Hand-over note after the visit to the regional plant protection agency

The agency treats orchards and terraced fields that tractors can't reach. It wants a quadcopter frame complete with tank, pump and spray gear. It fits its own drives, flight controller and batteries. It buys by tender, 300 frames a year, and its depots repair them for years with ordinary hex keys and spares from any batch. This is a middle-priced product: cost counts, but so does passing acceptance.

What it must do:
- Carry 16 L (16 kg) of spray, and empty it within 5 minutes over a swath of at least 4 m.
- Keep a 1,300 mm wheelbase, motor to motor across the diagonal.
- Take 22 kgf of thrust at each rotor.
- Weigh no more than 8 kg dry, without the agency's parts.
- Fly at 36 kg, and land at twice that load.
- Travel in a van rack 750 x 750 mm and 650 mm high, measured without the drives. One person readies it in 2 minutes without tools.
- Stand crop chemicals, hosing down and sun.

What it must fit:
- Drives: 1.5 kg each, four M4 screws on circles of 28 to 54 mm, XT90 plugs, up to 90 A each.
- Batteries: 50.4 V full, 6 kg, in one block 120 mm wide and 75 mm high.
- Flight controller: 45 x 45 mm, M3.
- Tank caps: the S56 x 4 drum caps that the depots stock.

We are a small machine shop that mills its own fittings. We hold no carbon-fibre stock, and our plastics moulder can't place metal inserts in a mould.

## Design

**What the brief turns into**

Full thrust is 22 kgf, or 216 N, at 650 mm from the centre. Landing at twice 36 kg puts 36 x 9.81 x 2 / 4 = 177 N on each of four legs. Liquid and battery press on the tank with (16 + 6) x 9.81 = 216 N; I use 220 N. Fixed arms would make the frame about 1 m square, so the 750 mm rack demands folding.

**Getting 1,300 mm into the rack**

1. *The arms fold downward.* Each hinge pin lies level, 292 mm from the centre and 27.4 mm below the arm's axis. Arms that swing sideways would also fit the rack, but thrust would then rack an upright pin along its length, and play there would grow several times over at the rotor. With the pin underneath, thrust presses the joint's faces together.

2. *The body stands high enough for hanging arms.* The lower plate is 422 mm up. A motor mount ends 401 mm from its pin, so it clears the floor by at least 16 mm as it swings down.

3. *Each boom folds twice.* A one-piece boom stood upright would reach about 875 mm. In two lengths with 345 mm tubes, doubled back, it ends near 535 mm, plus the bend of its hose.

**Carrying thrust into the body**

4. *Joint.* The moment at the pin is 216 x 0.358 = 77 N·m; I size for 79. With the faces bearing about 40 mm above the pin, this carries 79 / 0.040 = 2 kN. A 6 mm shoulder screw in double shear sees 2,000 / (2 x 28) = 36 MPa. Both halves are milled 6061-T6. Flanged bushes sit in the tongue, and a red O-ring seals the faces.

5. *Latch.* It only holds the arm up when the rotor idles. The drive's weight gives 1.5 x 9.81 x 0.358 = 5.3 N·m, or about 95 N at a hook 55 mm above the pin, and some 110 N with the arm's own weight. A finger lever on top wipes behind a steel peg and draws the joint shut. For its last 6° the hook is round about its own axis, so load can't turn it open. An eccentric bush sets it by 0.3 mm each way, and a ball plunger holds it shut.

6. *Roots.* Two 2 mm carbon plates, 46 mm apart, make the body. A single clamp seat would leave the whole moment to a short grip, so each arm's stub tube has two, 63 mm apart. The outer one carries 216 x 566 / 63 = 1.9 kN. Rails join the seats and take the shear; 5 mm dowels pass the resulting push and pull to the plates.

7. *Tubes.* Stub and arm are 35 mm carbon tube, with 2.5 and 2 mm walls. At the outer clamp the stub sees 216 x 0.497 = 107 N·m, and 107,000 / 1,937 mm³ = 55 MPa. Phenolic laminate would plausibly bear that, but at 7 GPa the 95 mm of stub between clamp and hinge alone would tilt the rotor by 97,000 x 95 / (7,000 x 33,900) = 0.039 rad, or 2.2°. Carbon with at least 50 GPa along the tube leaves 0.0054 rad, or 0.3°.

**Sixteen litres between legs, arms and battery**

8. *Tank.* It rests on two cross tubes and is held by four hangers on the legs. Hung from its screws alone, the plastic would carry the full load at four points. It widens to 538 mm at the rear, between the folded arms, where two fillers stand clear of the canopy. A sump hangs between the cross tubes. The top has a channel about 150 mm wide, 89 mm below the body, for the battery.

9. *Landing gear.* Four 18 mm legs splay 24° to skids 570 mm apart, in foam sleeves. The cross tubes also tie the legs.

**Spraying**

10. *Booms and nozzles.* Five nozzles stand at 0, 446 and 941 mm to each side. At 0.8 L/min each they pass 4 L/min. Boom pins lie on top, so weight shuts the joints; two ball plungers in each hold it there. Disc springs add about 0.3 N·m of friction, an estimate, to keep folded booms still.

11. *Pump.* A bought diaphragm pump gives 5 L/min and up to 3.5 bar. The nozzles need at most 4 L/min x 3.5 bar = 23 W; its motor gives 0.25 N·m x 314 rad/s = 78 W. Its slotted feet take up the tank's shrinkage.

**Current and wet**

12. *Board.* Four drives at 90 A make 360 A, so a heavy-copper board shares it out, with XT90 sockets facing the arms. The carbon plate below conducts, so the board stands 10 mm above it, and its copper keeps clear of the brass standoffs. The main rail has no fuse, since one that blew would drop the aircraft. Pump and controller are fused. Leads pass glands in the lower plate, and membrane grommets shut the stub tubes. Hoses loop with slack beside the middle boom hinges.

**Making 300 a year**

- Plates: routed, so inside corners are round. The two body plates are carbon, bought in cut to our drawings; the boom plates and the controller deck are phenolic laminate, which also insulates the controller.
- Tubes: stubs, arms and cross tubes are bought-in carbon; legs, skids and booms are phenolic laminate. All are sawn; cross holes drilled in jigs, so that spares interchange. Carbon is cut wet, to bind its dust.
- Root clamps: 2,400 halves a year share one extrusion, which needs a constant section.
- Hinges, mounts, sockets and cuffs: milled 6061-T6, anodised, with cutter radii inside. Latch levers are 7075-T6, hard-anodised since they wipe on steel.
- Root cones and skid tees: injection-moulded PA6-GF30, with draft.
- Canopy: vacuum-formed 2 mm ASA, with 3° of draft.
- Tank: rotomoulded HDPE in one unbroken wall. Brass inserts are set hot into blind pockets, since the moulder can't place them.
- Sleeves and damping rings: cut from foam and rubber tube.
- Bought: pump, nozzles, caps, plungers, fittings and standard screws.

**Assembly and service**

1. Fit inserts, caps, pump, hangers and the left legs to the tank.
2. Build the lower plate with leg sockets, lower clamps and board; set it on the left legs, then push up the right ones.
3. Add cross tubes, skids and boom plates.
4. Lay in the stub tubes on their dowels; close with upper clamps and upper plate.
5. Slide on cones, fixed hinges and latches; set the safety screws; fit the canopy.
6. Hang the arms and booms on their pins; connect the hoses.

Once its drive is unplugged, an arm comes off with one shoulder screw and its nut. The board comes out through the upper plate's hatch, once the canopy, the controller deck and its posts are off and the main leads are unsoldered.

**Check against the brief**

The model still has soldered main leads; the ring lugs called for below are not in it yet.

- Wheelbase: met, 2 x 650 = 1,300 mm.
- 16 L: about 16.4 L to the brim by estimate, to be tested. Both filler caps must be off; one left on traps about half a litre.
- Emptying: 16 / 4 = 4 minutes at the nozzles' rating; to be tested.
- Swath of 4 m: to be tested. The nozzles span only 1.88 m, and the rest depends on rotor wash.
- Dry mass: 7.2 kg estimated against 8; to be weighed.
- Rack: met for the bare frame. It is about 530 mm long and at most 695 mm wide with the booms leaning 5° inward; the height has over 100 mm to spare for the hose bends.
- Flying at 36 kg, and full thrust: strength to be tested, above all where the dowels bear on the plates. Stiffness is to be measured too, since the stub's 0.3° leaves out the arm tube, the joint and the body. I would not clear it for flight before both.
- Landing at double load: to be tested. A cross tube with 220 N at the middle of its 354 mm span sees 19.5 N·m, or 72 MPa, a thin margin for phenolic. The cross tubes are therefore carbon too, at a higher price. Before release, they must be tested under a full tank and battery at twice their weight.
- Drives, caps and controller: met by M4 slots for circles of 28 to 54 mm, S56 x 4 necks and a deck with M3 holes 45 x 45 mm apart.
- Battery: met in width and height, with 422 - 6 - 333 - 75 = 8 mm left under the glands. The brief gives no length; the block must end ahead of the rear leads, and may overhang at the front. Its 50.4 V when full is within the pump's 44 to 61 V.
- Current: the leads and sockets bear full thrust for about half a minute by estimate; to be tested.
- Readying in 2 minutes: no tools needed; time to be tested.
- Chemicals, hosing and sun: sealed as above, with UV-stabilised HDPE and ASA outside. All aluminium that touches carbon is anodised, since bare it would corrode there when wet; to be tested.
- Repair with hex keys: missed in part; locknuts, nozzle nuts, glands, deck posts and latch bushes need a spanner, and the board's main leads a soldering iron. Before release, the main leads must end in ring lugs under hex-socket screws, with their room on the board and their heating at full thrust worked out. By then the agency must also say whether its depots may use spanners for the nuts, glands, posts and bushes.
- Spares from any batch: jigs place the holes and the latch can be set; to be tested by swapping parts.
- Cost: not costed.

design.py (build123d, millimetres) builds the pieces and their assembly, and ends with product, the parts list, where each made piece names the folder of its shop programs. Its other words: bodies: what moves as one, the first standing still; joins: how the copies of a body hold; joints: a tree, each at 0 in the pose drawn; stops: copies that meet at the end of a range; followers: pushed along until they touch; cables: drawn only; order: each copy with the way it comes from, and how far; show: about six seconds of the product at work; carries: the load of its use; yearly: how many are made in a year; spec: the ratings, loads, sizes and flows of such a product; drives: what moves each axis; tools: tool points with their payload. Part 1 of 3:

FILE: design.py
"""Spraying quadcopter frame: 1300 mm wheelbase, 16 L tank, umbrella-folding arms and two folding booms.

+x points to the rear (the tank's wide end), +y to the right. The kit carries the pump, the spray circuit and the
distribution board; lift drives, flight controller and battery are the buyer's.
"""

import functools
from math import acos, asin, atan2, cos, degrees, radians, sin, sqrt, tan

from build123d import *


# ---- Body
WHEELBASE = 1300
BODY_Z = 422  # underside of the lower plate
PLATE_T = 2
BAY_H = 46  # between the plates
ARM_Z = BODY_Z + PLATE_T + BAY_H / 2
ARM_ANGLES = {"rear right": 45, "front right": 135, "front left": 225, "rear left": 315}
LOWER_HALF, LOWER_CORNER = 134, 158  # to the sides, to the cut corners
UPPER_HALF, UPPER_CORNER = 131, 155
HATCH_HALF, HATCH_CORNER = 58, 68  # the board comes out through it
CLAMP_RADII = (84, 147)  # a root clamp has two seats in line
CLAMP_W, CLAMP_T, CLAMP_PITCH, CLAMP_RAIL, CLAMP_WINDOW_R = 58, 12, 48, 2.5, 5.5
CLAMP_GAP = 1  # the halves stay apart, so that their screws squeeze the tube
CLAMP_L = CLAMP_RADII[1] - CLAMP_RADII[0] + CLAMP_T
PIN_D, PIN_BORE, PIN_HOLE, KEY_PIN_L, SHEAR_PIN_L = 5, 4.97, 5.05, 10, 8  # dowels: tight in a clamp, snug in plate and tube
RING_D, RING_WALL, RING_L = 45.6, 5.7, 12  # the rubber is squeezed by a fifth between root cone and tube
SPACER_D, SPACER_R, SPACER_THREAD = 6, 95, 9
BOARD_HALF, BOARD_CORNER, BOARD_T, BOARD_HOLES, BOARD_HOLE, STANDOFF_H = 56, 66, 2.4, 33, 3.2, 10
DECK_HALF, DECK_CORNER, DECK_POST_H, DECK_STUD, CONTROLLER_PITCH = 42, 46, 30, 6, 45  # the flight controller's seat
GLAND_HOLE = 12.2  # for M12 x 1.5 cable glands
LEAD_HOLES = [(116, -48), (116, -26), (116, 26), (116, 48)]
PUMP_LEAD_HOLE, PUMP_SOCKET = (-24, 112), (-14, 49)  # the lead goes down beside a leg, clear of the battery channel
LEAD_LANDS, LEAD_SLOT_W, LEAD_PITCH = [(45.5, -15), (45.5, 15)], 5, 6.6  # plus and minus; two leads are soldered into each slot
LEAD_D, LEAD_ENDS = 6.4, [(138, -76, 358), (150, -69, 343), (174, 34, 345), (160, 66, 345)]
M3_CLEAR, M4_CLEAR = 3.4, 4.5
LEAD_IN, SOCKET_PLAY = 0.5, 0.1  # slit sockets are bored so much over their bought tubes
WAVE_T, WAVE_GAP = 0.5, 0.75  # the stock of a curved spring washer, DIN 137 form A, and the room in which it springs
PLUNGER_D, PLUNGER_L, PLUNGER_BORE, PLUNGER_BALL, PLUNGER_STROKE = 5, 6, 4.97, 4, 1  # the detents of latches and booms
DETENT_GAP, DETENT_SEAT_D = 0.3, 3

# ---- Canopy (z from its rim)
CANOPY_Z = BODY_Z - 1
CANOPY_HALF, CANOPY_CORNER, CANOPY_H, CANOPY_WALL, CANOPY_DRAFT = 138, 162, 85, 2, 3
CROWN_HALF, CROWN_X, CROWN_RIDGE = 59, -10, 9  # the flat crown ends in two arcs that meet in a ridge
REAR_SLOPE, FRONT_SLOPE, WAIST_SLOPE, WAIST_X = 16, 14, 20, -30
BROW_X, BROW_SLOPE, TAIL_X, TAIL_SLOPE = -107, 33, 87, 28
EAVES_R, TEMPLE_X, TEMPLE_TURN = 5, -110, 15  # two facets beside the brow
RIB_PROUD, RIB_H, RIB_FLANK, END_RIB_W, SIDE_RIB_W, END_RIB_Y = 2.5, 49, 45, 9, 25, 66
ARM_GATE_W, ARM_GATE_H, ARM_GATE_R, ARM_GATE_DEPTH = 54, 47, 16, 10
PORT_D, PORT_Z, SIDE_PORT_X = 5, 25, 27
BRACKET_L, BRACKET_W, BRACKET_H, BRACKET_HOLES, BRACKET_THREAD = 27, 6, 12, (14.5, 22.5), 8.5
BRACKET_SCREW_Z = 8
SEAL_L, SEAL_T, SEAL_LIP = 174, 2.7, 2.5  # squeezed by 30%

# ---- Arms (x from the joint face, z from the tube's axis)
TUBE_D, TUBE_WALL, STUB_WALL = 35, 2, 2.5
JOINT_R = 298
BARREL_D, BARREL_L, TUBE_STOP, WIRE_BORE = 41, 50, 12, 30
FLANGE_T, FLANGE_W, FLANGE_LOW, FLANGE_HIGH, FLANGE_R = 6, 44, -21, 22, 15
PIVOT_X, PIVOT_Z, KNUCKLE_R = -6, -27.4, 5.5
PIVOT_BORE, PIVOT_SHOULDER, PIVOT_THREAD = 6, 35, 9.5  # an ISO 7379 shoulder screw
LINER_D, LINER_L, LINER_FLANGE_D, LINER_FLANGE_T, LINER_GRIP, SLEEVE_PLAY = 8, 8, 12, 1, 0.03, 0.04  # the pivot's bushes and sleeve
TONGUE_W, FORK_W, FORK_L, TONGUE_L, FORK_PLAY = 18, 32.5, 22, 16, 0.1
FORK_GAP = TONGUE_W + 2 * LINER_FLANGE_T + FORK_PLAY
EAR_Y, EAR_L, EAR_T, SLIT, SLIT_L = 24, 9, 12, 1.5, 18
ROOT_R = 4.2  # where ribs meet a barrel
PAD_W, PAD_L, PAD_Z, RIB_W, RIB_L = 16, 22, 25, 9, 31
RIB_Z = PAD_Z + WAVE_GAP - DETENT_GAP
SAFETY_EDGE, SAFETY_HOLE = 16, 3.1  # an M3 safety screw in each barrel stands in a jig-drilled hole so far from the tube's end
SAFETY_X = TUBE_STOP + SAFETY_EDGE
SEAL_BORE, SEAL_CORD, SEAL_GROOVE_D, SEAL_GROOVE_W, SEAL_GROOVE_H = 33, 2, 33.5, 2.6, 1.6  # the ring is stretched into its groove
LATCH_X, PEG_X, PEG_D, PEG_BORE, PEG_L, PEG_TOP = -8.5, 4.5, 5, 4.97, 14, 30.5
BUSH_D, BUSH_PLAY, BUSH_BORE, BUSH_FLATS, BUSH_HEAD_T = 8, 0.06, 5.2, 11, 2
BUSH_THROW = 0.3  # the bush is an eccentric: it sets the hook by so much each way
LEVER_L, LEVER_W, LEVER_H, HUB_R, NOTCH_FROM, NOTCH_H, HOOK_TO, TAB_L, TAB_DROP = 39, 14, 10, 8, 7, 5, 29.5, 4.5, 3.2
HOOK_R, HOOK_DWELL = PEG_X - LATCH_X + PEG_D / 2, 6  # for the last degrees the hook is round about the lever's axis, so that no load opens it
DETENT_R, DETENT_DEPTH, LEVER_CHAMFER = 25.5, 2.5, 1
LATCH_LIMIT, STOP_R, STOP_ANGLE, HEEL_R, HEEL_SPAN = 60, 11, 155, 13, 12  # the lever's heel meets the stop pin
STOP_D, STOP_BORE, STOP_L, STOP_PROUD = 3, 2.97, 10, 4.5
STUB_L, ARM_TUBE_L = 212, 285
STUB_FROM = JOINT_R - TUBE_STOP - STUB_L
CONE_FROM, CONE_ROOT_D, CONE_WALL, COLLAR_T, COLLAR_W, COLLAR_LOW, COLLAR_SIDE, COLLAR_TOP = 162.3, 49, 2.2, 3, 64, -26, 14, 29
CONE_PLAY = 0.7  # before the fixed hinge, which goes home on its tube past a long or swollen cone
CONE_L = JOINT_R - BARREL_L - CONE_FROM - CONE_PLAY
MOUNT_HALF, MOUNT_H, MOUNT_NECK, MOUNT_WAIST, MOUNT_SHOULDER, MOUNT_END = 38, 29, -52, -47, -28, 5  # x from the motor's axis
MOUNT_WALL, MOUNT_DECK, MOUNT_SOCKET, MOUNT_WIRE_BORE, MOUNT_CHAMFER, MOUNT_RAMP, MOUNT_POCKET_R = 2, 3.5, 40, 22, 1, 4, 6.5
MOTOR_CIRCLES, MOTOR_SLOT_W, MOTOR_CENTRE_D, PHASE_HOLE_D, PHASE_HOLE_X = (28, 54), 4.5, 14, 22, -31
MOUNT_BORE_L = JOINT_R + TUBE_STOP + ARM_TUBE_L - (WHEELBASE / 2 + MOUNT_NECK - MOUNT_SOCKET)
MOUNT_SAFETY_X = MOUNT_NECK - MOUNT_SOCKET + MOUNT_BORE_L - SAFETY_EDGE
ARM_FOLD = {"rear right": 91, "front right": 90, "front left": 91, "rear left": 98}
LATCH_OPEN = {"rear right": 36, "front right": 52, "front left": 36, "rear left": 36}
FOLD_LIMIT = {"rear": 112.5, "front": 114.3}  # the arm tube meets the tank

# ---- Landing gear (depths are measured down the leg from the lower plate)
LEG_D, LEG_WALL, LEG_X, LEG_SPLAY = 18, 1.5, 60, 24
SKID_Y, SKID_L, SLEEVE_D, SLEEVE_L = 285, 455, 29, 143
SKID_Z = SLEEVE_D / 2
LEG_SPAN = (BODY_Z - SKID_Z) / cos(radians(LEG_SPLAY))
LEG_TOP_Y = SKID_Y - LEG_SPAN * sin(radians(LEG_SPLAY))
LEG_STOP, LEG_L = 8, 425
SOCKET_D, SOCKET_L, SOCKET_BASE_X, SOCKET_BASE_Y, SOCKET_BASE_H = 23, 48, 42, 28, 12
SOCKET_HOLES = [(x, y) for x in (-16.5, 16.5) for y in (-4.5, 8.5)]  # on the plate's face
KEEL_T, KEEL_X, KEEL_SCREW_X = 9, 19.5, 15.5
SOCKET_SCREWS, SOCKET_SAW, SOCKET_SLIT, SOCKET_THREAD = (43, 32), 50, (29, 11), 7.5
HANGER_DEPTH, HANGER_L, HANGER_D, HANGER_REACH, HANGER_BOSS_D, HANGER_SCREWS = 136, 24, 24, 27, 10, (5, 19)
CLIP_R = 3.2  # the inside corners of hangers and nozzle clamps
SADDLE_W, SADDLE_L, SADDLE_H, SADDLE_PITCH = 32, 30, 11, (25, 20)
CROSS_DEPTH, CROSS_D, CROSS_SHOULDER, CROSS_STOP, CROSS_BRANCH, CROSS_THREAD = 298, 25, 18, 17, 48, 8
CROSS_KEEL, CROSS_SCREW_Y, CROSS_SCREWS, CROSS_SLIT = 20.5, 16.5, (43, 29), (26, 14)
CROSS_L = int(2 * (LEG_TOP_Y + CROSS_DEPTH * sin(radians(LEG_SPLAY)) - CROSS_STOP))
TEE_WALL, TEE_GAP, TEE_DRAFT, TEE_RUN, TEE_BRANCH, TEE_BOLT, TEE_BOSS_D, TEE_SEAT = 2.5, 0.5, 1.5, 17, 32, 19, 9, 12
LEG_HOLES = [(M3_CLEAR, TEE_BOLT - (LEG_SPAN - LEG_STOP - LEG_L), 0)]
SKID_HOLES = [(M3_CLEAR, SKID_L / 2 + x, 0) for x in (-LEG_X, LEG_X)]
SLEEVE_WALL = (SLEEVE_D - LEG_D) / 2 + 0.3  # the foam is stretched on

# ---- Booms (x outward from a hinge's face, z up when open)
BOOM_D, BOOM_WALL, BOOM_TUBE_L, BOOM_RISE = 20, 1, 345, 4
BOOM_PLATE_L, BOOM_PLATE_END, BOOM_PLATE_WAIST, BOOM_PLATE_TAB, BOOM_PLATE_T = 158, 38, 28, 38, 4
BOOM_BASE_W, BOOM_BASE_T, BOOM_BASE_SCREW, BOOM_BASE_THREAD = 28, 13, 9, 7.5
CUFF_D, CUFF_L, CUFF_STOP, CUFF_BORE = 24, 34, 4, 16
CUFF_FLANGE_T, CUFF_FLANGE_W, CUFF_FLANGE_H, CUFF_FLANGE_R = 7, 26, 25, 9
CUFF_PIVOT_Z, CUFF_KNUCKLE_R, CUFF_PIVOT_BORE, CUFF_TONGUE_W, CUFF_FORK_W = 17.5, 3.5, 3.1, 9.5, 18  # the knuckles stand a cutter's radius clear of the flanges
KNUCKLE_FOOT = CUFF_PIVOT_Z - CUFF_KNUCKLE_R - 0.1
CUFF_LINER_D, CUFF_LINER_L, CUFF_LINER_FLANGE_T = 4.5, 4.5, 0.75
DISC_D, DISC_BORE, DISC_T, DISC_FREE, DISC_FITTED = 8, 3.2, 0.5, 0.7, 0.55  # DIN 2093 disc springs, 360 N as fitted
CUFF_FORK_GAP = CUFF_TONGUE_W + 2 * CUFF_LINER_FLANGE_T + FORK_PLAY
CUFF_EAR_L, CUFF_EAR_Z, CUFF_SAW, CUFF_SLIT = 8, -15.5, 40, (25, 3)
CATCH_X, CATCH_Z, CATCH_LUG_W, CATCH_EAR_R = -3.5, -17, 6, 4
CATCH_GAP = CATCH_LUG_W + 2 * DETENT_GAP
BOOM_REACH = BOOM_TUBE_L + 2 * CUFF_STOP
NOZZLE_CLAMP_D, NOZZLE_CLAMP_L, NOZZLE_FOOT, NOZZLE_FOOT_W, NOZZLE_EAR = 28, 24, 18, 14, 18
INNER_NOZZLE_X, TIP_NOZZLE_X = 188, 331
NOZZLE_PORT_Z, NOZZLE_VALVE_Z, NOZZLE_PORT_L, NOZZLE_BODY_L, NOZZLE_CAP_L = -8, -31, 18, 49, 25
NOZZLE_STUD, NOZZLE_NUT_T, NOZZLE_DROP = 11, 3, 4  # the nozzle is aimed within a turn, then locked by its nut
HOSE_D, SUCTION_D, TEE_DIP = 6, 10, 25  # the tee's rear port dips under the cross tube
LOOP_FROM, LOOP_SIDE = 38, 22  # the hose loops beside a boom's middle hinge, with slack for the tip to swing open
SIDES = {"left": 0, "right": 180}
BOOM_FOLD = {"left": 91, "right": 99}
BOOM_LIMIT, TIP_FOLD, TIP_LIMIT = 100, 178, 180.7  # at the limits the middle hinge meets the canopy, and the tip the root hinge

# ---- Tank (in place; half outlines)
TANK_WALL, TANK_EDGE_R, TANK_HOLLOW_R = 2.5, 6, 4
CHANNEL_Z, SHOULDER_Z, FILLER_Z, SUMP_Z = 333, 350, 362, 108
FLOOR_Z = BODY_Z - CROSS_DEPTH * cos(radians(LEG_SPLAY)) + BOOM_D / 2  # the floor rests on the two cross tubes
GROOVE, GROOVE_TO = [(10, 302), (14, CHANNEL_Z)], 10
TANK_SECTION = [(78, CHANNEL_Z), (85, SHOULDER_Z), (176, SHOULDER_Z), (192, FILLER_Z),
                (275, FILLER_Z), (275, 344.5), (60, 219)]
BELLY, BELLY_R, BELLY_FROM, BELLY_FLARE = [(120, 290), (109, 218), (41, SUMP_Z)], 120, 180, 6  # it widens toward the front, for 16 L in all
TANK_PLAN = [(-187, 100), (-157, 166), (95, 166), (95, 269), (159, 269), (174, 218)]
WING_R = 20
SUMP_WALL = [(38, SUMP_Z - 4), (42, FLOOR_Z)]  # the sump hangs between the cross tubes
TANK_SIDE = [(-191, 380), (-191, 250), (-186, FLOOR_Z), *[(-x, z) for x, z in SUMP_WALL[::-1]], *SUMP_WALL, (138, FLOOR_Z), (177, 290), (177, 380)]
WAIST = dict(start=-96, length=191, outline=[(109, 358), (165, 254), (300, 254), (300, 358)])
CHEEK = dict(start=-200, length=112, outline=[(128, 352), (175, 312), (300, 312), (300, 352)])
SCOOP_W, SCOOP_BACK = 34, 37
BLISTER_W, BLISTER_TO, BLISTER_H = 44, 92, 14  # room in the floor for the centre nozzle's clamp
FILLER_X, FILLER_Y, OUTLET_X = 131, 229, 0
NECK_D, NECK_H, NECK_BORE, NECK_R = 52.4, 20, 40, 3
THREAD_D, THREAD_PITCH, THREAD_FROM, THREAD_TURNS, THREAD_GAP, THREAD_CREST, THREAD_FLANKS, THREAD_PLAY = 56, 4, 7, 2, 20, 1, (10, 30), 0.3  # the S56 x 4 buttress thread of drum caps
CAP_BORE, GASKET_SQUEEZE = NECK_D + 2 * THREAD_PLAY, 0.4
CAP_D, CAP_H, CAP_WALL, CAP_RIBS, GASKET_T, VENT_D, OUTLET_D = 62, 19, 2.5, 8, 2, 4, 13
CAP_RIM = NECK_H + GASKET_T - GASKET_SQUEEZE + CAP_WALL - CAP_H  # over the neck's foot
INSERT_D, INSERT_L, POCKET_L = 5, 8, 9  # knurled M4 inserts are set hot into blind moulded bosses, in place of being moulded in
BATTERY_INSERTS = [(x, y) for x in (-85, 85) for y in (-66, 66)]
SHOULDER_INSERTS = [(-153, y) for y in (-102, 102)]
PUMP_X, PUMP_FEET, PUMP_FOOT_T, PUMP_AXIS_Z, PUMP_PORT_X, PUMP_PORT_Y = -130, (24, 32), 3, -28, 42, 38
PUMP_SLOT = 1.5  # the feet's slots point at the middle of their pattern, and take up the tank's shrinkage

LOW = (Align.CENTER, Align.CENTER, Align.MIN)
HIGH = (Align.CENTER, Align.CENTER, Align.MAX)
FLIP, TO_X, TO_Y = Rot(180, 0, 0), Rot(0, 90, 0), Rot(-90, 0, 0)
UPRIGHT = Rot(90, 0, 0) * Rot(0, 90, 0)  # z along x, y up


# ---------------------------------------------------------------- Outlines shared by several pieces
def outline(points, radius=0):
    with BuildSketch() as sketch:
        turn = sum(a[0] * b[1] - b[0] * a[1] for a, b in zip(points, points[1:] + points[:1]))
        Polygon(*(points if turn > 0 else points[::-1]), align=None)
        if radius:
            fillet(sketch.vertices(), radius)
    return sketch.sketch


def octagon(half, corner, radius):
    """A square with its corners cut at 45 degrees, `corner` from the centre."""
    cut = corner * sqrt(2) - half
    return outline([(half, -cut), (half, cut), (cut, half), (-cut, half), (-half, cut), (-half, -cut), (-cut, -half), (cut, -half)], radius)


def ribbed(diameter, width, reach):
    """A barrel's section with a rib that stands out to `reach`, blended in at its root."""
    with BuildSketch() as sketch:
        Circle(diameter / 2)
        with Locations((0, reach / 2)):
            Rectangle(width, abs(reach))
        fillet([v for v in sketch.vertices() if abs(abs(v.X) - width / 2) < 0.01 and abs(v.Y) < abs(reach) - 0.01], ROOT_R)
    return sketch.sketch


def knuckle(centre, radius, *feet):
    """A lug's side view: an eye, and straight flanks down to its feet."""
    with BuildSketch() as sketch:
        with Locations(centre):
            Circle(radius)
        flanks = []
        for foot, other in ((feet[-1], feet[0]), (feet[0], feet[-1])):
            out = Vector(foot) - Vector(centre)
            touching = [Vector(centre) + out.normalized().rotate(Axis.Z, s * degrees(acos(radius / out.length))) * radius for s in (-1, 1)]
            flanks.append(tuple(max(touching, key=lambda p: (p - Vector(other)).length))[:2])
        add(outline([*feet, *flanks]))
    return sketch.sketch


def creases(part, hollow=None):
    """The sharp edges of a solid: all, or only its hollow ones."""
    sides = {}
    for face in part.faces():
        for edge in face.edges():
            sides.setdefault(edge, []).append(face.normal_at(edge @ 0.5))
    sharp = {e: n for e, n in sides.items() if len(n) == 2 and n[0].dot(n[1]) < 0.9995}
    return [e for e, n in sharp.items() if not hollow or part.is_inside(e @ 0.5 + (n[0] - n[1]).normalized() * 0.5)]


def rod(diameter, length, at=(0, 0, 0), along=(0, 0, 1), lead_in=0):
    """A drill's or a bore's room, from `at` along a direction, with a chamfer at its mouth."""
    with BuildPart() as hole:
        with Locations(Plane(at, z_dir=along)):
            Cylinder(diameter / 2, length, align=LOW)
            if lead_in:
                Cone(diameter / 2 + lead_in, diameter / 2, lead_in, align=LOW)
    return hole.part


def tube(diameter, wall, length, holes=()):
    """A length of tube along z. A hole (diameter, z, side) goes through the wall at +x or -x, or with side 0 through both."""
    with BuildPart() as part:
        with BuildSketch():
            Circle(diameter / 2)
            Circle(diameter / 2 - wall, mode=Mode.SUBTRACT)
        extrude(amount=length)
        for d, z, side in holes:
            with Locations((side * diameter, 0, z)):
                Cylinder(d / 2, 2 * diameter, rotation=(0, 90, 0), mode=Mode.SUBTRACT)
    return part.part


# ---------------------------------------------------------------- Places
def turned(point, angle):
    return (point[0] * cos(radians(angle)) - point[1] * sin(radians(angle)), point[0] * sin(radians(angle)) + point[1] * cos(radians(angle)))


def about(x, z, angle):
    """A swing about a pin along y; a positive angle takes +x downward."""
    return Pos(x, 0, z) * Rot(0, angle, 0) * Pos(-x, 0, -z)


def leg(side, x, depth):
    """On a leg's axis: z runs up the leg, y points inward."""
    return Rot(0, 0, side) * Pos(x, -LEG_TOP_Y, BODY_Z) * Rot(-LEG_SPLAY, 0, 0) * Pos(0, 0, -depth)


LEGS = [(side, x) for side in SIDES.values() for x in (-LEG_X, LEG_X)]
CLAMP_SCREWS = [turned((r, s * CLAMP_PITCH / 2), a) for a in ARM_ANGLES.values() for r in CLAMP_RADII for s in (-1, 1)]
CLAMP_PINS = [turned((r, 0), a) for a in ARM_ANGLES.values() for r in CLAMP_RADII]
SOCKET_SCREW_XY = [turned((x + u, -LEG_TOP_Y + v), side) for side, x in LEGS for u, v in SOCKET_HOLES]
SPACER_XY = [turned((SPACER_R, 0), a) for a in (0, 90, 180, 270)]
BOARD_XY = [turned((BOARD_HOLES, 0), a) for a in (0, 90, 180, 270)]
CONTROLLER_XY = [(u * CONTROLLER_PITCH / 2, v * CONTROLLER_PITCH / 2) for u in (-1, 1) for v in (-1, 1)]
STOP_XY = Vector(LATCH_X, 0) + Vector(turned((STOP_R, 0), STOP_ANGLE))
CANOPY_RIBS = [(a, y, END_RIB_W) for a in (0, 180) for y in (-END_RIB_Y, END_RIB_Y)] + [(a, 0, SIDE_RIB_W) for a in (90, 270)]
BRACKET_NOSE = CANOPY_HALF + RIB_PROUD - CANOPY_WALL - (BODY_Z + PLATE_T - CANOPY_Z) * tan(radians(CANOPY_DRAFT))
BRACKET_XY = [turned((BRACKET_NOSE - back, y), a) for a, y, _ in CANOPY_RIBS for back in BRACKET_HOLES]
HANGER_INSERTS = [leg(side, x, HANGER_DEPTH) * Pos(0, HANGER_REACH, 0) for side, x in LEGS]
PUMP_INSERTS = [Pos(PUMP_X + u * PUMP_FEET[0], v * PUMP_FEET[1], FLOOR_Z) * Rot(180, 0, 0) for u in (-1, 1) for v in (-1, 1)]
TOP_INSERTS = [Pos(x, y, CHANNEL_Z) for x, y in BATTERY_INSERTS] + [Pos(x, y, SHOULDER_Z) for x, y in SHOULDER_INSERTS]
TANK_INSERTS = HANGER_INSERTS + PUMP_INSERTS + TOP_INSERTS
NECKS = [Pos(FILLER_X, -FILLER_Y, FILLER_Z), Pos(FILLER_X, FILLER_Y, FILLER_Z), Pos(OUTLET_X, 0, SUMP_Z) * Rot(180, 0, 0)]
BASE_TILT = LEG_SPLAY - BOOM_RISE  # the boom base's back leans so far from its face
BASE_BACK = Pos(-BOOM_BASE_T, 0, 0) * Rot(0, -BASE_TILT, 0)  # x out of the boom plate, z up the legs


# ---------------------------------------------------------------- Body
def make_lower_plate():
    with BuildPart() as plate:
        extrude(octagon(LOWER_HALF, LOWER_CORNER, 5), PLATE_T)
        with Locations(*CLAMP_SCREWS, *SOCKET_SCREW_XY):
            Hole(M4_CLEAR / 2)
        with Locations(*CLAMP_PINS):
            Hole(PIN_HOLE / 2)
        with Locations(*SPACER_XY, *BOARD_XY, *BRACKET_XY):
            Hole(M3_CLEAR / 2)
        with Locations(*LEAD_HOLES, PUMP_LEAD_HOLE):
            Hole(GLAND_HOLE / 2)
    return plate.part


def make_upper_plate():
    with BuildPart() as plate:
        extrude(octagon(UPPER_HALF, UPPER_CORNER, 5), PLATE_T)
        extrude(octagon(HATCH_HALF, HATCH_CORNER, 10), PLATE_T, mode=Mode.SUBTRACT)
        with Locations(*CLAMP_SCREWS):
            Hole(M4_CLEAR / 2)
        with Locations(*CLAMP_PINS):
            Hole(PIN_HOLE / 2)
        with Locations(*SPACER_XY):
            Hole(M3_CLEAR / 2)
    return plate.part


def make_controller_deck():
    """It stands over the board, under the hatch. The flight controller goes on its own pads, or on damping mounts in the 45 x 45 holes."""
    with BuildPart() as deck:
        extrude(octagon(DECK_HALF, DECK_CORNER, 5), PLATE_T)
        with Locations(*BOARD_XY, *CONTROLLER_XY):
            Hole(M3_CLEAR / 2)
    return deck.part


def clamp_section(bore=TUBE_D):
    with BuildSketch() as sketch:
        with Locations((0, CLAMP_GAP / 2)):
            Rectangle(CLAMP_W, (BAY_H - CLAMP_GAP) / 2, align=(Align.CENTER, Align.MIN))
        Circle(bore / 2, mode=Mode.SUBTRACT)
        fillet(sketch.vertices(), 0.5)
    return sketch.sketch


CLAMP_SEATS = [(0, 0, z) for z in (CLAMP_T / 2, CLAMP_L - CLAMP_T / 2)]
CLAMP_HOLES = [(side * CLAMP_PITCH / 2, 0, z) for side in (-1, 1) for _, _, z in CLAMP_SEATS]


def root_clamp(hole):
    """Half a clamp, along z; the split is at y = 0. The rails between its seats take the arm's shear, so that the plates only push and pull.
    A dowel under each seat passes that force to the plate. The inner one also stands in the tube, where this isn't bent, and keys it."""
    with BuildPart() as clamp:
        extrude(clamp_section(), CLAMP_L)
        with BuildSketch(Plane.XZ):
            with Locations((0, CLAMP_L / 2)):
                RectangleRounded(CLAMP_W - 2 * CLAMP_RAIL, CLAMP_L - 2 * CLAMP_T, CLAMP_WINDOW_R)
        extrude(amount=-BAY_H / 2, mode=Mode.SUBTRACT)
        for spot in CLAMP_HOLES:
            add(rod(hole, BAY_H / 2, spot, (0, 1, 0)), mode=Mode.SUBTRACT)
        for spot in CLAMP_SEATS:
            add(rod(PIN_BORE, BAY_H / 2, spot, (0, 1, 0)), mode=Mode.SUBTRACT)
    return clamp.part


def make_lower_clamp():
    return root_clamp(4)  # tapped M4


def make_upper_clamp():
    return root_clamp(M4_CLEAR)


def make_damping_ring():
    return tube(RING_D, RING_WALL, RING_L)


def make_spacer():
    with BuildPart() as spacer:
        Cylinder(SPACER_D / 2, BAY_H, align=LOW)
        chamfer(spacer.edges().filter_by(GeomType.CIRCLE), 0.3)
        add(rod(3, SPACER_THREAD), mode=Mode.SUBTRACT)
        add(rod(3, SPACER_THREAD, (0, 0, BAY_H), (0, 0, -1)), mode=Mode.SUBTRACT)
        add(rod(2.5, SPACER_THREAD + 2), mode=Mode.SUBTRACT)
        add(rod(2.5, SPACER_THREAD + 2, (0, 0, BAY_H), (0, 0, -1)), mode=Mode.SUBTRACT)
    return spacer.part


BRACKET_SEAT = Rot(0, -CANOPY_DRAFT, 0) * Pos(0, 0, BRACKET_SCREW_Z) * Rot(0, 90, 0)  # z out of the bracket's nose


def make_canopy_bracket():
    with BuildPart() as bracket:
        lean = BRACKET_H * tan(radians(CANOPY_DRAFT))
        extrude(Plane.XZ * outline([(-BRACKET_L, 0), (0, 0), (-lean, BRACKET_H), (-BRACKET_L, BRACKET_H)]), BRACKET_W / 2, both=True)
        with Locations(*[(-back, 0) for back in BRACKET_HOLES]):
            Hole(1.5)
        with Locations(BRACKET_SEAT):
            Hole(1.5, BRACKET_THREAD)
            Hole(1.25, BRACKET_THREAD + 2)
    return bracket.part


def seal_section():
    return outline([(-5, -SEAL_LIP), (SEAL_T, -SEAL_LIP), (SEAL_T, PLATE_T), (0, PLATE_T), (0, 0), (-5, 0)])


def make_canopy_seal():
    """An angle of closed-cell EPDM sponge on the lower plate's edge; the skirt presses it. The arm gates open onto the clamps' shut ends,
    and drain at the plate's corners; the ribs' hollows breathe downward."""
    with BuildPart() as seal:
        extrude(seal_section(), SEAL_L / 2, both=True)
    return seal.part


def make_distribution_board():
    with BuildPart() as board:
        extrude(octagon(BOARD_HALF, BOARD_CORNER, 0), BOARD_T)
        with Locations(*BOARD_XY):
            Hole(BOARD_HOLE / 2)
        with BuildSketch():
            with Locations(*LEAD_LANDS):
                SlotCenterToCenter(LEAD_PITCH, LEAD_SLOT_W, rotation=90)
        extrude(amount=BOARD_T, mode=Mode.SUBTRACT)
    return board.part


def facet(x, slope, way, inset):
    """A roof plane that leaves the crown's height at x, and falls toward `way`."""
    normal = Vector(way * sin(radians(slope)), 0, cos(radians(slope)))
    return Plane(Vector(x, 0, CANOPY_H) - normal * inset, z_dir=normal)


@functools.cache
def canopy_form(inset=0, below=0):
    """The canopy as a full solid; with an inset, the room inside it, which runs `below` past the rim."""
    lean, eaves = tan(radians(CANOPY_DRAFT)), 40
    with BuildPart() as roof:
        for side, mode in ((1, Mode.ADD), (-1, Mode.INTERSECT)):
            radius = CROWN_HALF + CROWN_RIDGE - inset / sin(radians(REAR_SLOPE))
            section = [(0, -20), (260, -20), (260, CANOPY_H - (260 - radius) * tan(radians(REAR_SLOPE))), (radius, CANOPY_H), (0, CANOPY_H)]
            with BuildPart(mode=mode):
                with Locations((CROWN_X, side * CROWN_RIDGE)):
                    add(revolve(Plane.XZ * outline(section), Axis.Z, mode=Mode.PRIVATE).rotate(Axis.Z, 180))
                across = [(side * CROWN_RIDGE + s * r, z) for s in (1, -1) for r, z in section[1:4][::s]]
                extrude(Plane.YZ.offset(CROWN_X) * outline(across), 200, dir=(-1, 0, 0))
        with BuildPart() as front:
            half = CROWN_HALF - inset / sin(radians(FRONT_SLOPE))
            drop = CANOPY_H - (160 - half) * tan(radians(FRONT_SLOPE))
            extrude(Plane.YZ.offset(-160) * outline([(-160, eaves), (160, eaves), (160, drop), (half, CANOPY_H), (-half, CANOPY_H), (-160, drop)]), 220)
            split(bisect_by=facet(WAIST_X, WAIST_SLOPE, 1, inset), keep=Keep.BOTTOM)
    with BuildPart() as form:
        grow = below * lean - inset
        extrude(Plane.XY.offset(-below) * octagon(CANOPY_HALF + grow, CANOPY_CORNER + grow, 12 - inset), CANOPY_H - inset + below, taper=CANOPY_DRAFT)
        add(roof.part, mode=Mode.INTERSECT)
        split(bisect_by=facet(BROW_X, BROW_SLOPE, -1, inset), keep=Keep.BOTTOM)
        for turn in (-TEMPLE_TURN, TEMPLE_TURN):
            split(bisect_by=Plane(Rot(0, 0, turn) * facet(TEMPLE_X, BROW_SLOPE, -1, inset).location), keep=Keep.BOTTOM)
        split(bisect_by=facet(TAIL_X, TAIL_SLOPE, 1, inset), keep=Keep.BOTTOM)
        skirt = {e for f in form.faces() if abs(f.normal_at().Z) < 0.1 for e in f.edges()}
        fillet([e for e in skirt if e.bounding_box().min.Z > eaves], EAVES_R - inset)
        for angle, y, width in CANOPY_RIBS:
            face = Plane(Rot(0, 0, angle) * Pos(CANOPY_HALF + RIB_PROUD - inset, y, 0) * Rot(0, -CANOPY_DRAFT, 0) * UPRIGHT)
            with BuildPart(mode=Mode.PRIVATE) as rib:
                with BuildSketch(face):
                    less = inset * tan(radians(RIB_FLANK / 2))
                    with Locations((0, RIB_H - less)):
                        RectangleRounded(width - 2 * less, RIB_H + 20, 3 - less, align=(Align.CENTER, Align.MAX))
                extrude(amount=-RIB_PROUD - 0.5, taper=RIB_FLANK - 90)
                split(bisect_by=Plane.XY.offset(-below), keep=Keep.TOP)
            add(rib.part)
    return form.part


CANOPY_SCREWS = [Rot(0, 0, a) * Pos(BRACKET_NOSE, y, BODY_Z + PLATE_T - CANOPY_Z) * BRACKET_SEAT * Pos(0, 0, CANOPY_WALL) for a, y, _ in CANOPY_RIBS]
CANOPY_PORTS = [Rot(0, 0, a) * Pos(CANOPY_HALF, y, 0) * Rot(0, -CANOPY_DRAFT, 0) * Pos(0, 0, PORT_Z) * Rot(0, 90, 0) for a, y in ((0, 0), (270, SIDE_PORT_X))]


def make_canopy():
    with BuildPart() as canopy:
        add(canopy_form())
        add(canopy_form(CANOPY_WALL, 5), mode=Mode.SUBTRACT)
        for angle in ARM_ANGLES.values():
            with BuildSketch(Plane(Rot(0, 0, angle) * Pos(CANOPY_CORNER - ARM_GATE_DEPTH, 0, 0) * UPRIGHT)):
                RectangleRounded(ARM_GATE_W, 2 * ARM_GATE_H, ARM_GATE_R)
            extrude(amount=ARM_GATE_DEPTH + 2, mode=Mode.SUBTRACT)
        with Locations(*CANOPY_SCREWS):
            Cylinder(M3_CLEAR / 2, 8, mode=Mode.SUBTRACT)
        with Locations(*CANOPY_PORTS):
            Cylinder(PORT_D / 2, 8, mode=Mode.SUBTRACT)
    return canopy.part


# ---------------------------------------------------------------- Arms
STUB_HOLES = [(PIN_HOLE, CLAMP_RADII[0] - STUB_FROM, 0), (SAFETY_HOLE, STUB_L - SAFETY_EDGE, -1)]  # -x is up
ARM_TUBE_HOLES = [(SAFETY_HOLE, z, 1) for z in (SAFETY_EDGE, ARM_TUBE_L - SAFETY_EDGE)]  # underneath


def make_stub_tube():
    return tube(TUBE_D, STUB_WALL, STUB_L, STUB_HOLES)


def make_arm_tube():
    return tube(TUBE_D, TUBE_WALL, ARM_TUBE_L, ARM_TUBE_HOLES)


def cone_room():
    """The inside of a root cone: it sits on the damping ring, which three ribs stop, and on the lip at its tip."""
    with BuildPart() as room:
        tip, lip = BARREL_D / 2 - CONE_WALL - 0.2, TUBE_D / 2 + 0.1
        revolve(Plane.XZ * outline([(0, 0), (CONE_ROOT_D / 2 - CONE_WALL, 0), (tip, CONE_L - 2.5), (lip, CONE_L - 2.5), (lip, CONE_L), (0, CONE_L)]), Axis.Z)
        for angle in (90, 210, 330):
            with BuildSketch(Plane(Pos(0, 0, RING_L) * Rot(0, 0, angle))):
                with Locations((lip + 0.9 + 5, 0)):
                    Rectangle(10, 1)
            extrude(amount=CONE_L - RING_L - 2.5, taper=-0.6, mode=Mode.SUBTRACT)
    return room.part


def make_root_cone():
    """Along z from the back of its collar; y is up."""
    with BuildPart() as cone:
        with BuildSketch() as collar:
            with BuildLine():
                Polyline((-COLLAR_W / 2, COLLAR_SIDE), (-COLLAR_W / 2, COLLAR_LOW), (COLLAR_W / 2, COLLAR_LOW), (COLLAR_W / 2, COLLAR_SIDE))
                ThreePointArc((COLLAR_W / 2, COLLAR_SIDE), (0, COLLAR_TOP), (-COLLAR_W / 2, COLLAR_SIDE))
            make_face()
            fillet(collar.vertices(), 4)
        extrude(amount=COLLAR_T, taper=3)
        Cone(CONE_ROOT_D / 2, BARREL_D / 2 - 0.2, CONE_L, align=LOW)
        fillet(cone.edges().filter_by(GeomType.CIRCLE).filter_by_position(Axis.Z, COLLAR_T, COLLAR_T).filter_by(lambda e: e.is_closed), 0.8)
        with BuildSketch():  # two keys rest on the lower plate, against the clamp's outer end
            with Locations((-25, -9.5), (25, -9.5)):
                Rectangle(2.2, BAY_H - 19.2)
        extrude(amount=CLAMP_RADII[1] + CLAMP_T / 2 - CONE_FROM, taper=1)
        add(cone_room(), mode=Mode.SUBTRACT)
    return cone.part


def flange_outline(*ribs):
    """A hinge's flange, blended into the ribs (width, reach) that run out of it."""
    with BuildSketch() as sketch:
        with Locations((0, (FLANGE_LOW + FLANGE_HIGH) / 2)):
            RectangleRounded(FLANGE_W, FLANGE_HIGH - FLANGE_LOW, FLANGE_R)
        for width, reach in ribs:
            with Locations((0, reach / 2)):
                Rectangle(width, abs(reach))
            fillet([v for v in sketch.vertices() if abs(abs(v.X) - width / 2) < 0.01 and 0 < v.Y / reach < 0.99], 2.2)
    return sketch.sketch


def pinch_barrel(start, end):
    """A barrel along x for the arm tube, with an ear on each side of its open end."""
    with BuildPart() as barrel:
        add(rod(BARREL_D, abs(end - start), (start, 0, 0), (end - start, 0, 0)))
        with BuildSketch():
            with Locations((end + EAR_L / 2 * (1 if end < start else -1), 0)):
                SlotCenterToCenter(2 * EAR_Y, EAR_L, rotation=90)
        extrude(amount=EAR_T / 2, both=True)
    return barrel.part


def pinch_cuts(end, way, depth):
    """Bore, slit and screw holes of a barrel whose open end is at x = end; `way` points into it."""
    with BuildPart() as cuts:
        add(rod(TUBE_D + SOCKET_PLAY, depth, (end, 0, 0), (way, 0, 0), LEAD_IN))
        with Locations((end, 0, 0)):
            Box(2 * SLIT_L, 4 * EAR_Y, SLIT)
        with Locations(*[(end + way * EAR_L / 2, side * EAR_Y, 0) for side in (-1, 1)]):
            Cylinder(M3_CLEAR / 2, EAR_T, align=LOW)
            Cylinder(1.5, EAR_T, align=HIGH)
    return cuts.part


def make_fixed_hinge():
    with BuildPart() as hinge:
        add(pinch_barrel(0, -BARREL_L))
        extrude(Plane.YZ * flange_outline(), -FLANGE_T)
        extrude(Plane.YZ * ribbed(BARREL_D, PAD_W, PAD_Z), -PAD_L)
        with BuildPart():  # the fork
            low = PIVOT_Z - KNUCKLE_R
            extrude(Plane.YZ * ribbed(BARREL_D, FORK_W, low), -FORK_L)
            with BuildSketch(Plane.XZ):
                add(knuckle((PIVOT_X, PIVOT_Z), KNUCKLE_R, (PIVOT_X + KNUCKLE_R, FLANGE_LOW), (-FORK_L, FLANGE_LOW), (-FORK_L, FLANGE_LOW - 2)))
                with Locations((0, FLANGE_LOW)):
                    Rectangle(FORK_L, BARREL_D, align=(Align.MAX, Align.MIN))
            extrude(amount=FORK_W, both=True, mode=Mode.INTERSECT)
            with Locations((0, 0, FLANGE_LOW)):
                Box(3 * FORK_L, FORK_GAP, 20, align=HIGH, mode=Mode.SUBTRACT)
        add(pinch_cuts(-BARREL_L, 1, BARREL_L - TUBE_STOP), mode=Mode.SUBTRACT)
        add(rod(WIRE_BORE, BARREL_L, along=(-1, 0, 0), lead_in=LEAD_IN), mode=Mode.SUBTRACT)
        with BuildSketch(Plane.YZ):
            Circle(SEAL_GROOVE_D / 2 + SEAL_GROOVE_W)
            Circle(SEAL_GROOVE_D / 2, mode=Mode.SUBTRACT)
        extrude(amount=-SEAL_GROOVE_H, mode=Mode.SUBTRACT)
        add(rod(PIVOT_BORE, 2 * FORK_W, (PIVOT_X, -FORK_W, PIVOT_Z), (0, 1, 0)), mode=Mode.SUBTRACT)
        add(rod(LINER_D, FORK_W / 2, (PIVOT_X, FORK_W / 2, PIVOT_Z), (0, -1, 0), 0.3), mode=Mode.SUBTRACT)
        add(rod(5, PAD_Z, (LATCH_X, BUSH_THROW, 0)), mode=Mode.SUBTRACT)
        add(rod(STOP_BORE, PAD_Z, STOP_XY), mode=Mode.SUBTRACT)
        add(rod(3, PAD_Z, (-SAFETY_X, 0, 0)), mode=Mode.SUBTRACT)
    return hinge.part


def make_moving_hinge():
    with BuildPart() as hinge:
        add(pinch_barrel(0, BARREL_L))
        extrude(Plane.YZ * flange_outline((RIB_W, RIB_Z), (TONGUE_W, PIVOT_Z)), FLANGE_T)
        extrude(Plane.YZ * ribbed(BARREL_D, RIB_W, RIB_Z), RIB_L)
        with BuildPart():  # the tongue
            low, back, top = PIVOT_Z - KNUCKLE_R, PIVOT_X - KNUCKLE_R, PIVOT_Z + KNUCKLE_R
            extrude(Plane.YZ * ribbed(BARREL_D, TONGUE_W, low), TONGUE_L)
            extrude(Plane.YZ * outline([(y, z) for y, zs in ((-TONGUE_W / 2, (top, low)), (TONGUE_W / 2, (low, top))) for z in zs]), back)
            with BuildSketch(Plane.XZ) as side:
                add(outline([(back, top), (back, low), (2, low), (TONGUE_L, FLANGE_LOW - 2), (TONGUE_L, 0), (0, 0), (0, top)]))
                fillet([v for v in side.vertices() if v.X < back + 0.1], KNUCKLE_R - 0.01)
            extrude(amount=FORK_W, both=True, mode=Mode.INTERSECT)
        add(pinch_cuts(BARREL_L, -1, BARREL_L - TUBE_STOP), mode=Mode.SUBTRACT)
        add(rod(WIRE_BORE, BARREL_L, along=(1, 0, 0), lead_in=LEAD_IN), mode=Mode.SUBTRACT)
        add(rod(LINER_D - LINER_GRIP, 2 * FORK_W, (PIVOT_X, -FORK_W, PIVOT_Z), (0, 1, 0)), mode=Mode.SUBTRACT)
        add(rod(PEG_BORE, RIB_Z, (PEG_X, 0, 0)), mode=Mode.SUBTRACT)
        add(rod(DETENT_SEAT_D, DETENT_DEPTH, (LATCH_X + DETENT_R, 0, RIB_Z), (0, 0, -1)), mode=Mode.SUBTRACT)
        add(rod(3, BARREL_D, (SAFETY_X, 0, 0), (0, 0, -1)), mode=Mode.SUBTRACT)
    return hinge.part


def make_latch_lever():
    """It turns about z. The notch's outer wall wipes behind the peg and draws the joint shut by 1 mm.
    The tab then stops against the rib, and a ball plunger snaps into the rib's seat and holds the lever, with or without load on the hook."""
    heel = STOP_ANGLE + LATCH_LIMIT + degrees(asin(STOP_D / 2 / STOP_R))
    with BuildPart() as lever:
        with BuildSketch() as plan:
            Circle(HUB_R)
            with Locations((LEVER_L / 2, 0)):
                Rectangle(LEVER_L, LEVER_W)
            add(outline([(0, 0), turned((HEEL_R, 0), heel), turned((HEEL_R, 0), heel + HEEL_SPAN), (NOTCH_FROM, -LEVER_W / 2)]))
            fillet(plan.vertices().sort_by_distance(turned((HUB_R, 0), heel))[0], 1.5)
        extrude(amount=LEVER_H)
        with BuildSketch():
            Circle(HOOK_R)
            add(outline([turned(corner, HOOK_DWELL) for corner in ((0, 0), (HOOK_R, 0), (HOOK_R, LEVER_W), (0, LEVER_W))]))
            split(bisect_by=Plane.YZ.offset(NOTCH_FROM), keep=Keep.TOP)
            with Locations((HOOK_TO, 0)):
                Rectangle(LEVER_L, 2 * LEVER_W, align=(Align.MIN, Align.CENTER))
        extrude(amount=NOTCH_H, mode=Mode.SUBTRACT)
        with Locations((LEVER_L, -RIB_W / 2, -TAB_DROP)):
            Box(TAB_L, (LEVER_W - RIB_W) / 2, TAB_DROP + NOTCH_H, align=(Align.MAX, Align.MAX, Align.MIN))
        chamfer(lever.faces().sort_by(Axis.Z)[-1].edges(), LEVER_CHAMFER)
        add(rod(BUSH_D, LEVER_H, (0, 0, LEVER_H), (0, 0, -1), LEAD_IN), mode=Mode.SUBTRACT)
        add(rod(PLUNGER_BORE, PLUNGER_L, (DETENT_R, 0, 0), lead_in=0.3), mode=Mode.SUBTRACT)
        add(rod(4.8, PLUNGER_L + 1, (DETENT_R, 0, 0)), mode=Mode.SUBTRACT)
    return lever.part


def make_latch_bush():
    """It is turned by its hexagon until the shut hook leaves the joint no play, and locked by the latch screw."""
    height = WAVE_GAP + LEVER_H
    with BuildPart() as bush:
        Cylinder((BUSH_D - BUSH_PLAY) / 2, height, align=LOW)
        chamfer(bush.edges().sort_by(Axis.Z)[0], 0.3)
        with BuildSketch(Plane.XY.offset(height)):
            RegularPolygon(BUSH_FLATS / 2, 6, major_radius=False)
        extrude(amount=BUSH_HEAD_T)
        with Locations((0, BUSH_THROW)):
            Hole(BUSH_BORE / 2)
    return bush.part


def mount_outline():
    with BuildSketch() as sketch:
        with BuildLine():
            neck = BARREL_D / 2 + 1.5
            flank = [(MOUNT_END, MOUNT_HALF), (MOUNT_SHOULDER, MOUNT_HALF), (MOUNT_WAIST, neck), (MOUNT_NECK, neck)]
            Polyline(*flank, *[(x, -y) for x, y in flank[::-1]])
            ThreePointArc((MOUNT_END, -MOUNT_HALF), (MOUNT_END + MOUNT_HALF, 0), (MOUNT_END, MOUNT_HALF))
        make_face()
        fillet([v for v in sketch.vertices() if abs(v.X - MOUNT_SHOULDER) < 0.01], 25)
        fillet([v for v in sketch.vertices() if abs(v.X - MOUNT_WAIST) < 0.01], 12)
    return sketch.sketch

def make_motor_mount():
    """About the motor's axis. The slots take four M4 screws on circles of 28 to 54 mm."""
    with BuildPart() as mount:
        extrude(mount_outline(), MOUNT_H / 2, both=True)
        chamfer([e for e in mount.faces().sort_by(Axis.Z)[-1].edges() if e.center().X > MOUNT_NECK + 1], MOUNT_CHAMFER)
        with BuildSketch(Plane.XY.offset(-MOUNT_H / 2)):
            add(mount_outline())
            offset(amount=-MOUNT_WALL)
            split(bisect_by=Plane.YZ.offset(MOUNT_NECK + 3), keep=Keep.TOP)
            offset(amount=-MOUNT_POCKET_R, kind=Kind.INTERSECTION)
            offset(amount=MOUNT_POCKET_R)
        extrude(amount=MOUNT_H - MOUNT_DECK, mode=Mode.SUBTRACT)
        with BuildSketch():
            Circle(MOTOR_CENTRE_D / 2)
            with Locations((PHASE_HOLE_X, 0)):
                Circle(PHASE_HOLE_D / 2)
            with PolarLocations(sum(MOTOR_CIRCLES) / 4, 4, 45):
                SlotCenterToCenter((MOTOR_CIRCLES[1] - MOTOR_CIRCLES[0]) / 2, MOTOR_SLOT_W)
            add(outline([(9, 0), (26, -13), (34, 0), (26, 13)], 4))
        extrude(amount=MOUNT_H, mode=Mode.SUBTRACT)
        add(pinch_barrel(MOUNT_NECK, MOUNT_NECK - MOUNT_SOCKET))
        add(pinch_cuts(MOUNT_NECK - MOUNT_SOCKET, 1, MOUNT_BORE_L), mode=Mode.SUBTRACT)
        add(rod(MOUNT_WIRE_BORE, MOUNT_SOCKET + 5, (MOUNT_NECK - MOUNT_SOCKET, 0, 0), (1, 0, 0)), mode=Mode.SUBTRACT)
        crest = BARREL_D / 2  # the barrel ramps down toward the deck
        extrude(Plane.XZ * outline([(MOUNT_NECK - MOUNT_RAMP, crest), (MOUNT_NECK, crest), (MOUNT_NECK, crest - MOUNT_RAMP)]), crest, both=True, mode=Mode.SUBTRACT)
        add(rod(3, BARREL_D, (MOUNT_SAFETY_X, 0, 0), (0, 0, -1)), mode=Mode.SUBTRACT)
    return mount.part


# ---------------------------------------------------------------- Landing gear
def make_leg_tube():
    return tube(LEG_D, LEG_WALL, LEG_L, LEG_HOLES)


def make_skid_tube():
    return tube(LEG_D, LEG_WALL, SKID_L, SKID_HOLES)


def make_cross_tube():
    return tube(BOOM_D, BOOM_WALL, CROSS_L)


def make_skid_sleeve():
    return tube(SLEEVE_D, SLEEVE_WALL, SLEEVE_L)


def keel_screw(x, z):
    """The holes for a pinch screw along +y: clear in the first ear, M3 in the second."""
    with BuildPart() as holes:
        add(rod(M3_CLEAR, KEEL_T, (x, 0, z), (0, -1, 0)))
        add(rod(3, KEEL_T, (x, 0, z), (0, 1, 0)))
    return holes.part


def make_leg_socket():
    """z runs up the leg, from where its axis meets the plate."""
    with BuildPart() as socket:
        extrude(Plane.XY.offset(-SOCKET_L) * ribbed(SOCKET_D, KEEL_T, KEEL_X).rotate(Axis.Z, 90), SOCKET_L - SOCKET_BASE_H)
        with BuildSketch(Plane.XY.offset(-SOCKET_BASE_H)):
            RectangleRounded(SOCKET_BASE_X, SOCKET_BASE_Y, 3)
        extrude(amount=2 * SOCKET_BASE_H)
        split(bisect_by=Plane(Rot(LEG_SPLAY, 0, 0)), keep=Keep.BOTTOM)
        add(rod(LEG_D + SOCKET_PLAY, SOCKET_L - LEG_STOP, (0, 0, -SOCKET_L), lead_in=LEAD_IN), mode=Mode.SUBTRACT)
        with BuildSketch(Plane.XZ):
            with Locations((-SOCKET_SLIT[0], SOCKET_SLIT[1] - SOCKET_L - 20)):
                SlotCenterToCenter(40, SOCKET_SAW, rotation=90)
        extrude(amount=SLIT / 2, both=True, mode=Mode.SUBTRACT)
        for depth in SOCKET_SCREWS:
            add(keel_screw(-KEEL_SCREW_X, -depth), mode=Mode.SUBTRACT)
        with Locations(Rot(LEG_SPLAY, 0, 0)):
            with Locations(*SOCKET_HOLES):
                Hole(2, SOCKET_THREAD)
                Hole(1.65, SOCKET_THREAD + 1.5)
    return socket.part


def make_tank_hanger():
    with BuildPart() as hanger:
        with BuildSketch() as section:
            Circle(HANGER_D / 2)
            with Locations((0, HANGER_REACH)):
                Circle(HANGER_BOSS_D / 2)
            Rectangle(5, HANGER_REACH, align=(Align.CENTER, Align.MIN))
            Rectangle(KEEL_X, KEEL_T, align=(Align.MAX, Align.CENTER))
            fillet(section.vertices().filter_by(lambda v: abs(abs(v.X) - 2.5) < 0.01 or -HANGER_D / 2 < v.X < -LEG_D / 2), CLIP_R)
            with Locations((0, HANGER_REACH)):
                Circle(M4_CLEAR / 2, mode=Mode.SUBTRACT)
        extrude(amount=HANGER_L)
        add(rod(LEG_D + SOCKET_PLAY, HANGER_L, lead_in=LEAD_IN), mode=Mode.SUBTRACT)
        Box(2 * KEEL_X, SLIT, HANGER_L, align=(Align.MAX, Align.CENTER, Align.MIN), mode=Mode.SUBTRACT)
        for z in HANGER_SCREWS:
            add(keel_screw(-KEEL_SCREW_X, z), mode=Mode.SUBTRACT)
    return hanger.part


SADDLE_HOLES = [(u * SADDLE_PITCH[0] / 2, v * SADDLE_PITCH[1] / 2) for u in (-1, 1) for v in (-1, 1)]


def make_saddle():
    with BuildPart() as saddle:
        with BuildSketch():
            with Locations((0, SADDLE_H)):
                Rectangle(SADDLE_W, SADDLE_H - TEE_GAP / 2, align=(Align.CENTER, Align.MAX))
            Circle(LEG_D / 2, mode=Mode.SUBTRACT)
        extrude(amount=SADDLE_L / 2, both=True)
        for x, z in SADDLE_HOLES:
            add(rod(M3_CLEAR, SADDLE_H, (x, 0, z), (0, 1, 0)), mode=Mode.SUBTRACT)
    return saddle.part


def skid_tee_tubes():
    """The tubes that a skid tee shuts round: the skid along x, the leg along y."""
    with BuildPart() as tubes:
        add(rod(LEG_D, 120, (-60, 0, 0), (1, 0, 0)))
        add(rod(LEG_D, 60, (0, 0.5, 0), (0, 1, 0)))
    return tubes.part


def make_skid_tee():
    """One of two equal halves; the split is at z = 0."""
    outside = LEG_D + 2 * TEE_WALL
    with BuildPart() as tee:
        add(rod(outside, 4 * TEE_RUN, (-2 * TEE_RUN, 0, 0), (1, 0, 0)))
        add(rod(outside - 0.4, 2 * TEE_BRANCH, along=(0, 1, 0)))
        with Locations((0, 0), (0, TEE_BOLT)):
            Cone(TEE_BOSS_D / 2 + 0.6, TEE_BOSS_D / 2, TEE_SEAT, align=LOW)
        limits = outline([(-TEE_RUN, -outside), (TEE_RUN, -outside), (TEE_RUN, TEE_BRANCH), (-TEE_RUN, TEE_BRANCH)])
        extrude(Plane.XY.offset(TEE_GAP / 2) * limits, outside, taper=TEE_DRAFT, mode=Mode.INTERSECT)
        add(skid_tee_tubes(), mode=Mode.SUBTRACT)
        with Locations((0, 0), (0, TEE_BOLT)):
            Hole(M3_CLEAR / 2)
    return tee.part


CROSS_SEAT = Rot(LEG_SPLAY - 90, 0, 0) * Rot(0, 0, 180)  # a leg's frame, seen from its cross socket


def make_cross_socket():
    """z runs inward along the cross tube from the leg's axis, y is up. With a saddle it shuts round the leg."""
    with BuildPart() as socket:
        extrude(Plane.XY.offset(CROSS_SHOULDER) * ribbed(CROSS_D, KEEL_T, CROSS_KEEL), CROSS_BRANCH - CROSS_SHOULDER)
        with BuildSketch(Plane.XY.offset(CROSS_SHOULDER)):
            with Locations((0, -SADDLE_L / 2)):
                RectangleRounded(SADDLE_W, SADDLE_L / 2 + CROSS_KEEL, 1.5, align=(Align.CENTER, Align.MIN))
        extrude(amount=-2 * CROSS_SHOULDER)
        split(bisect_by=Plane(CROSS_SEAT * Pos(0, TEE_GAP / 2, 0) * TO_Y), keep=Keep.TOP)
        add(rod(BOOM_D + SOCKET_PLAY, CROSS_BRANCH - CROSS_STOP, (0, 0, CROSS_BRANCH), (0, 0, -1), LEAD_IN), mode=Mode.SUBTRACT)
        with BuildSketch(Plane.YZ):
            with Locations((CROSS_SLIT[0], CROSS_BRANCH - CROSS_SLIT[1] + 20)):
                SlotCenterToCenter(40, CUFF_SAW, rotation=90)
        extrude(amount=SLIT / 2, both=True, mode=Mode.SUBTRACT)
        for z in CROSS_SCREWS:
            add(keel_screw(CROSS_SCREW_Y, z).rotate(Axis.Z, 90), mode=Mode.SUBTRACT)
        with Locations(CROSS_SEAT):
            Cylinder(LEG_D / 2, 2 * SADDLE_L, mode=Mode.SUBTRACT)
            with Locations(*[Pos(x, 0, z) * Rot(90, 0, 0) for x, z in SADDLE_HOLES]):
                Hole(1.5, CROSS_THREAD)
                Hole(1.25, CROSS_THREAD + 1.5)
    return socket.part


# ---------------------------------------------------------------- Booms
def make_boom_tube():
    return tube(BOOM_D, BOOM_WALL, BOOM_TUBE_L)


BOOM_PLATE_HOLES = [(x + u, v) for x in (-LEG_X, LEG_X) for u, v in SADDLE_HOLES]


def make_boom_plate():
    with BuildPart() as plate:
        end, tab = BOOM_PLATE_L / 2, BOOM_PLATE_L / 2 - BOOM_PLATE_TAB
        quarter = [(tab - 10, BOOM_PLATE_WAIST / 2), (tab, BOOM_PLATE_END / 2), (end, BOOM_PLATE_END / 2)]
        half = quarter + [(x, -y) for x, y in quarter[::-1]]
        extrude(outline(half + [(-x, y) for x, y in half[::-1]], 4), BOOM_PLATE_T)
        with Locations(*BOOM_PLATE_HOLES):
            Hole(M3_CLEAR / 2)
        with Locations((-BOOM_BASE_SCREW, 0), (BOOM_BASE_SCREW, 0)):
            Hole(M4_CLEAR / 2)
    return plate.part


def boom_fork_and_lug():
    """What a boom hinge's inner half carries: the fork on top, the catch lug below."""
    top = CUFF_FLANGE_H / 2
    with BuildPart() as lugs:
        extrude(Plane.XZ * knuckle((0, CUFF_PIVOT_Z), CUFF_KNUCKLE_R, (-CUFF_FLANGE_T, top + 1), (-CUFF_FLANGE_T, top - 3), (0, top - 3), (0, KNUCKLE_FOOT)), CUFF_FORK_W / 2, both=True)
        Box(40, CUFF_FORK_GAP, 60, mode=Mode.SUBTRACT)
        with BuildSketch(Plane.XZ):
            with Locations((CATCH_X, CATCH_Z)):
                Circle(CUFF_FLANGE_T / 2)
                Rectangle(CUFF_FLANGE_T, 5, align=(Align.CENTER, Align.MIN))
                Circle(DETENT_SEAT_D / 2, mode=Mode.SUBTRACT)
        extrude(amount=CATCH_LUG_W / 2, both=True)
        add(rod(CUFF_PIVOT_BORE, 40, (0, -20, CUFF_PIVOT_Z), (0, 1, 0)), mode=Mode.SUBTRACT)
        add(rod(CUFF_LINER_D, 20, (0, 0, CUFF_PIVOT_Z), (0, -1, 0)), mode=Mode.SUBTRACT)
    return lugs.part


def cuff(way):
    """A boom tube's slit socket; it runs from the face toward `way` along x."""
    with BuildPart() as part:
        add(rod(CUFF_D, CUFF_L, along=(way, 0, 0)))
        with BuildSketch(Plane.YZ):
            RectangleRounded(CUFF_FLANGE_W, CUFF_FLANGE_H, CUFF_FLANGE_R)
        extrude(amount=way * CUFF_FLANGE_T)
        ear = way * (CUFF_L - CUFF_EAR_L / 2)
        with BuildSketch(Plane.XZ):
            with Locations((ear, CUFF_EAR_Z / 2)):
                SlotCenterToCenter(-CUFF_EAR_Z, CUFF_EAR_L, rotation=90)
        extrude(amount=KEEL_T / 2, both=True)
        add(rod(BOOM_D + SOCKET_PLAY, CUFF_L - CUFF_STOP, (way * CUFF_L, 0, 0), (-way, 0, 0), LEAD_IN), mode=Mode.SUBTRACT)
        add(rod(CUFF_BORE, CUFF_L, along=(way, 0, 0)), mode=Mode.SUBTRACT)
        with BuildSketch(Plane.XZ):
            with Locations((way * (CUFF_L - CUFF_SLIT[1] + 20), -CUFF_SLIT[0])):
                SlotCenterToCenter(40, CUFF_SAW)
        extrude(amount=SLIT / 2, both=True, mode=Mode.SUBTRACT)
        add(keel_screw(ear, CUFF_EAR_Z), mode=Mode.SUBTRACT)
    return part.part


def make_fork_cuff():
    with BuildPart() as part:
        add(cuff(-1))
        add(boom_fork_and_lug())
    return part.part
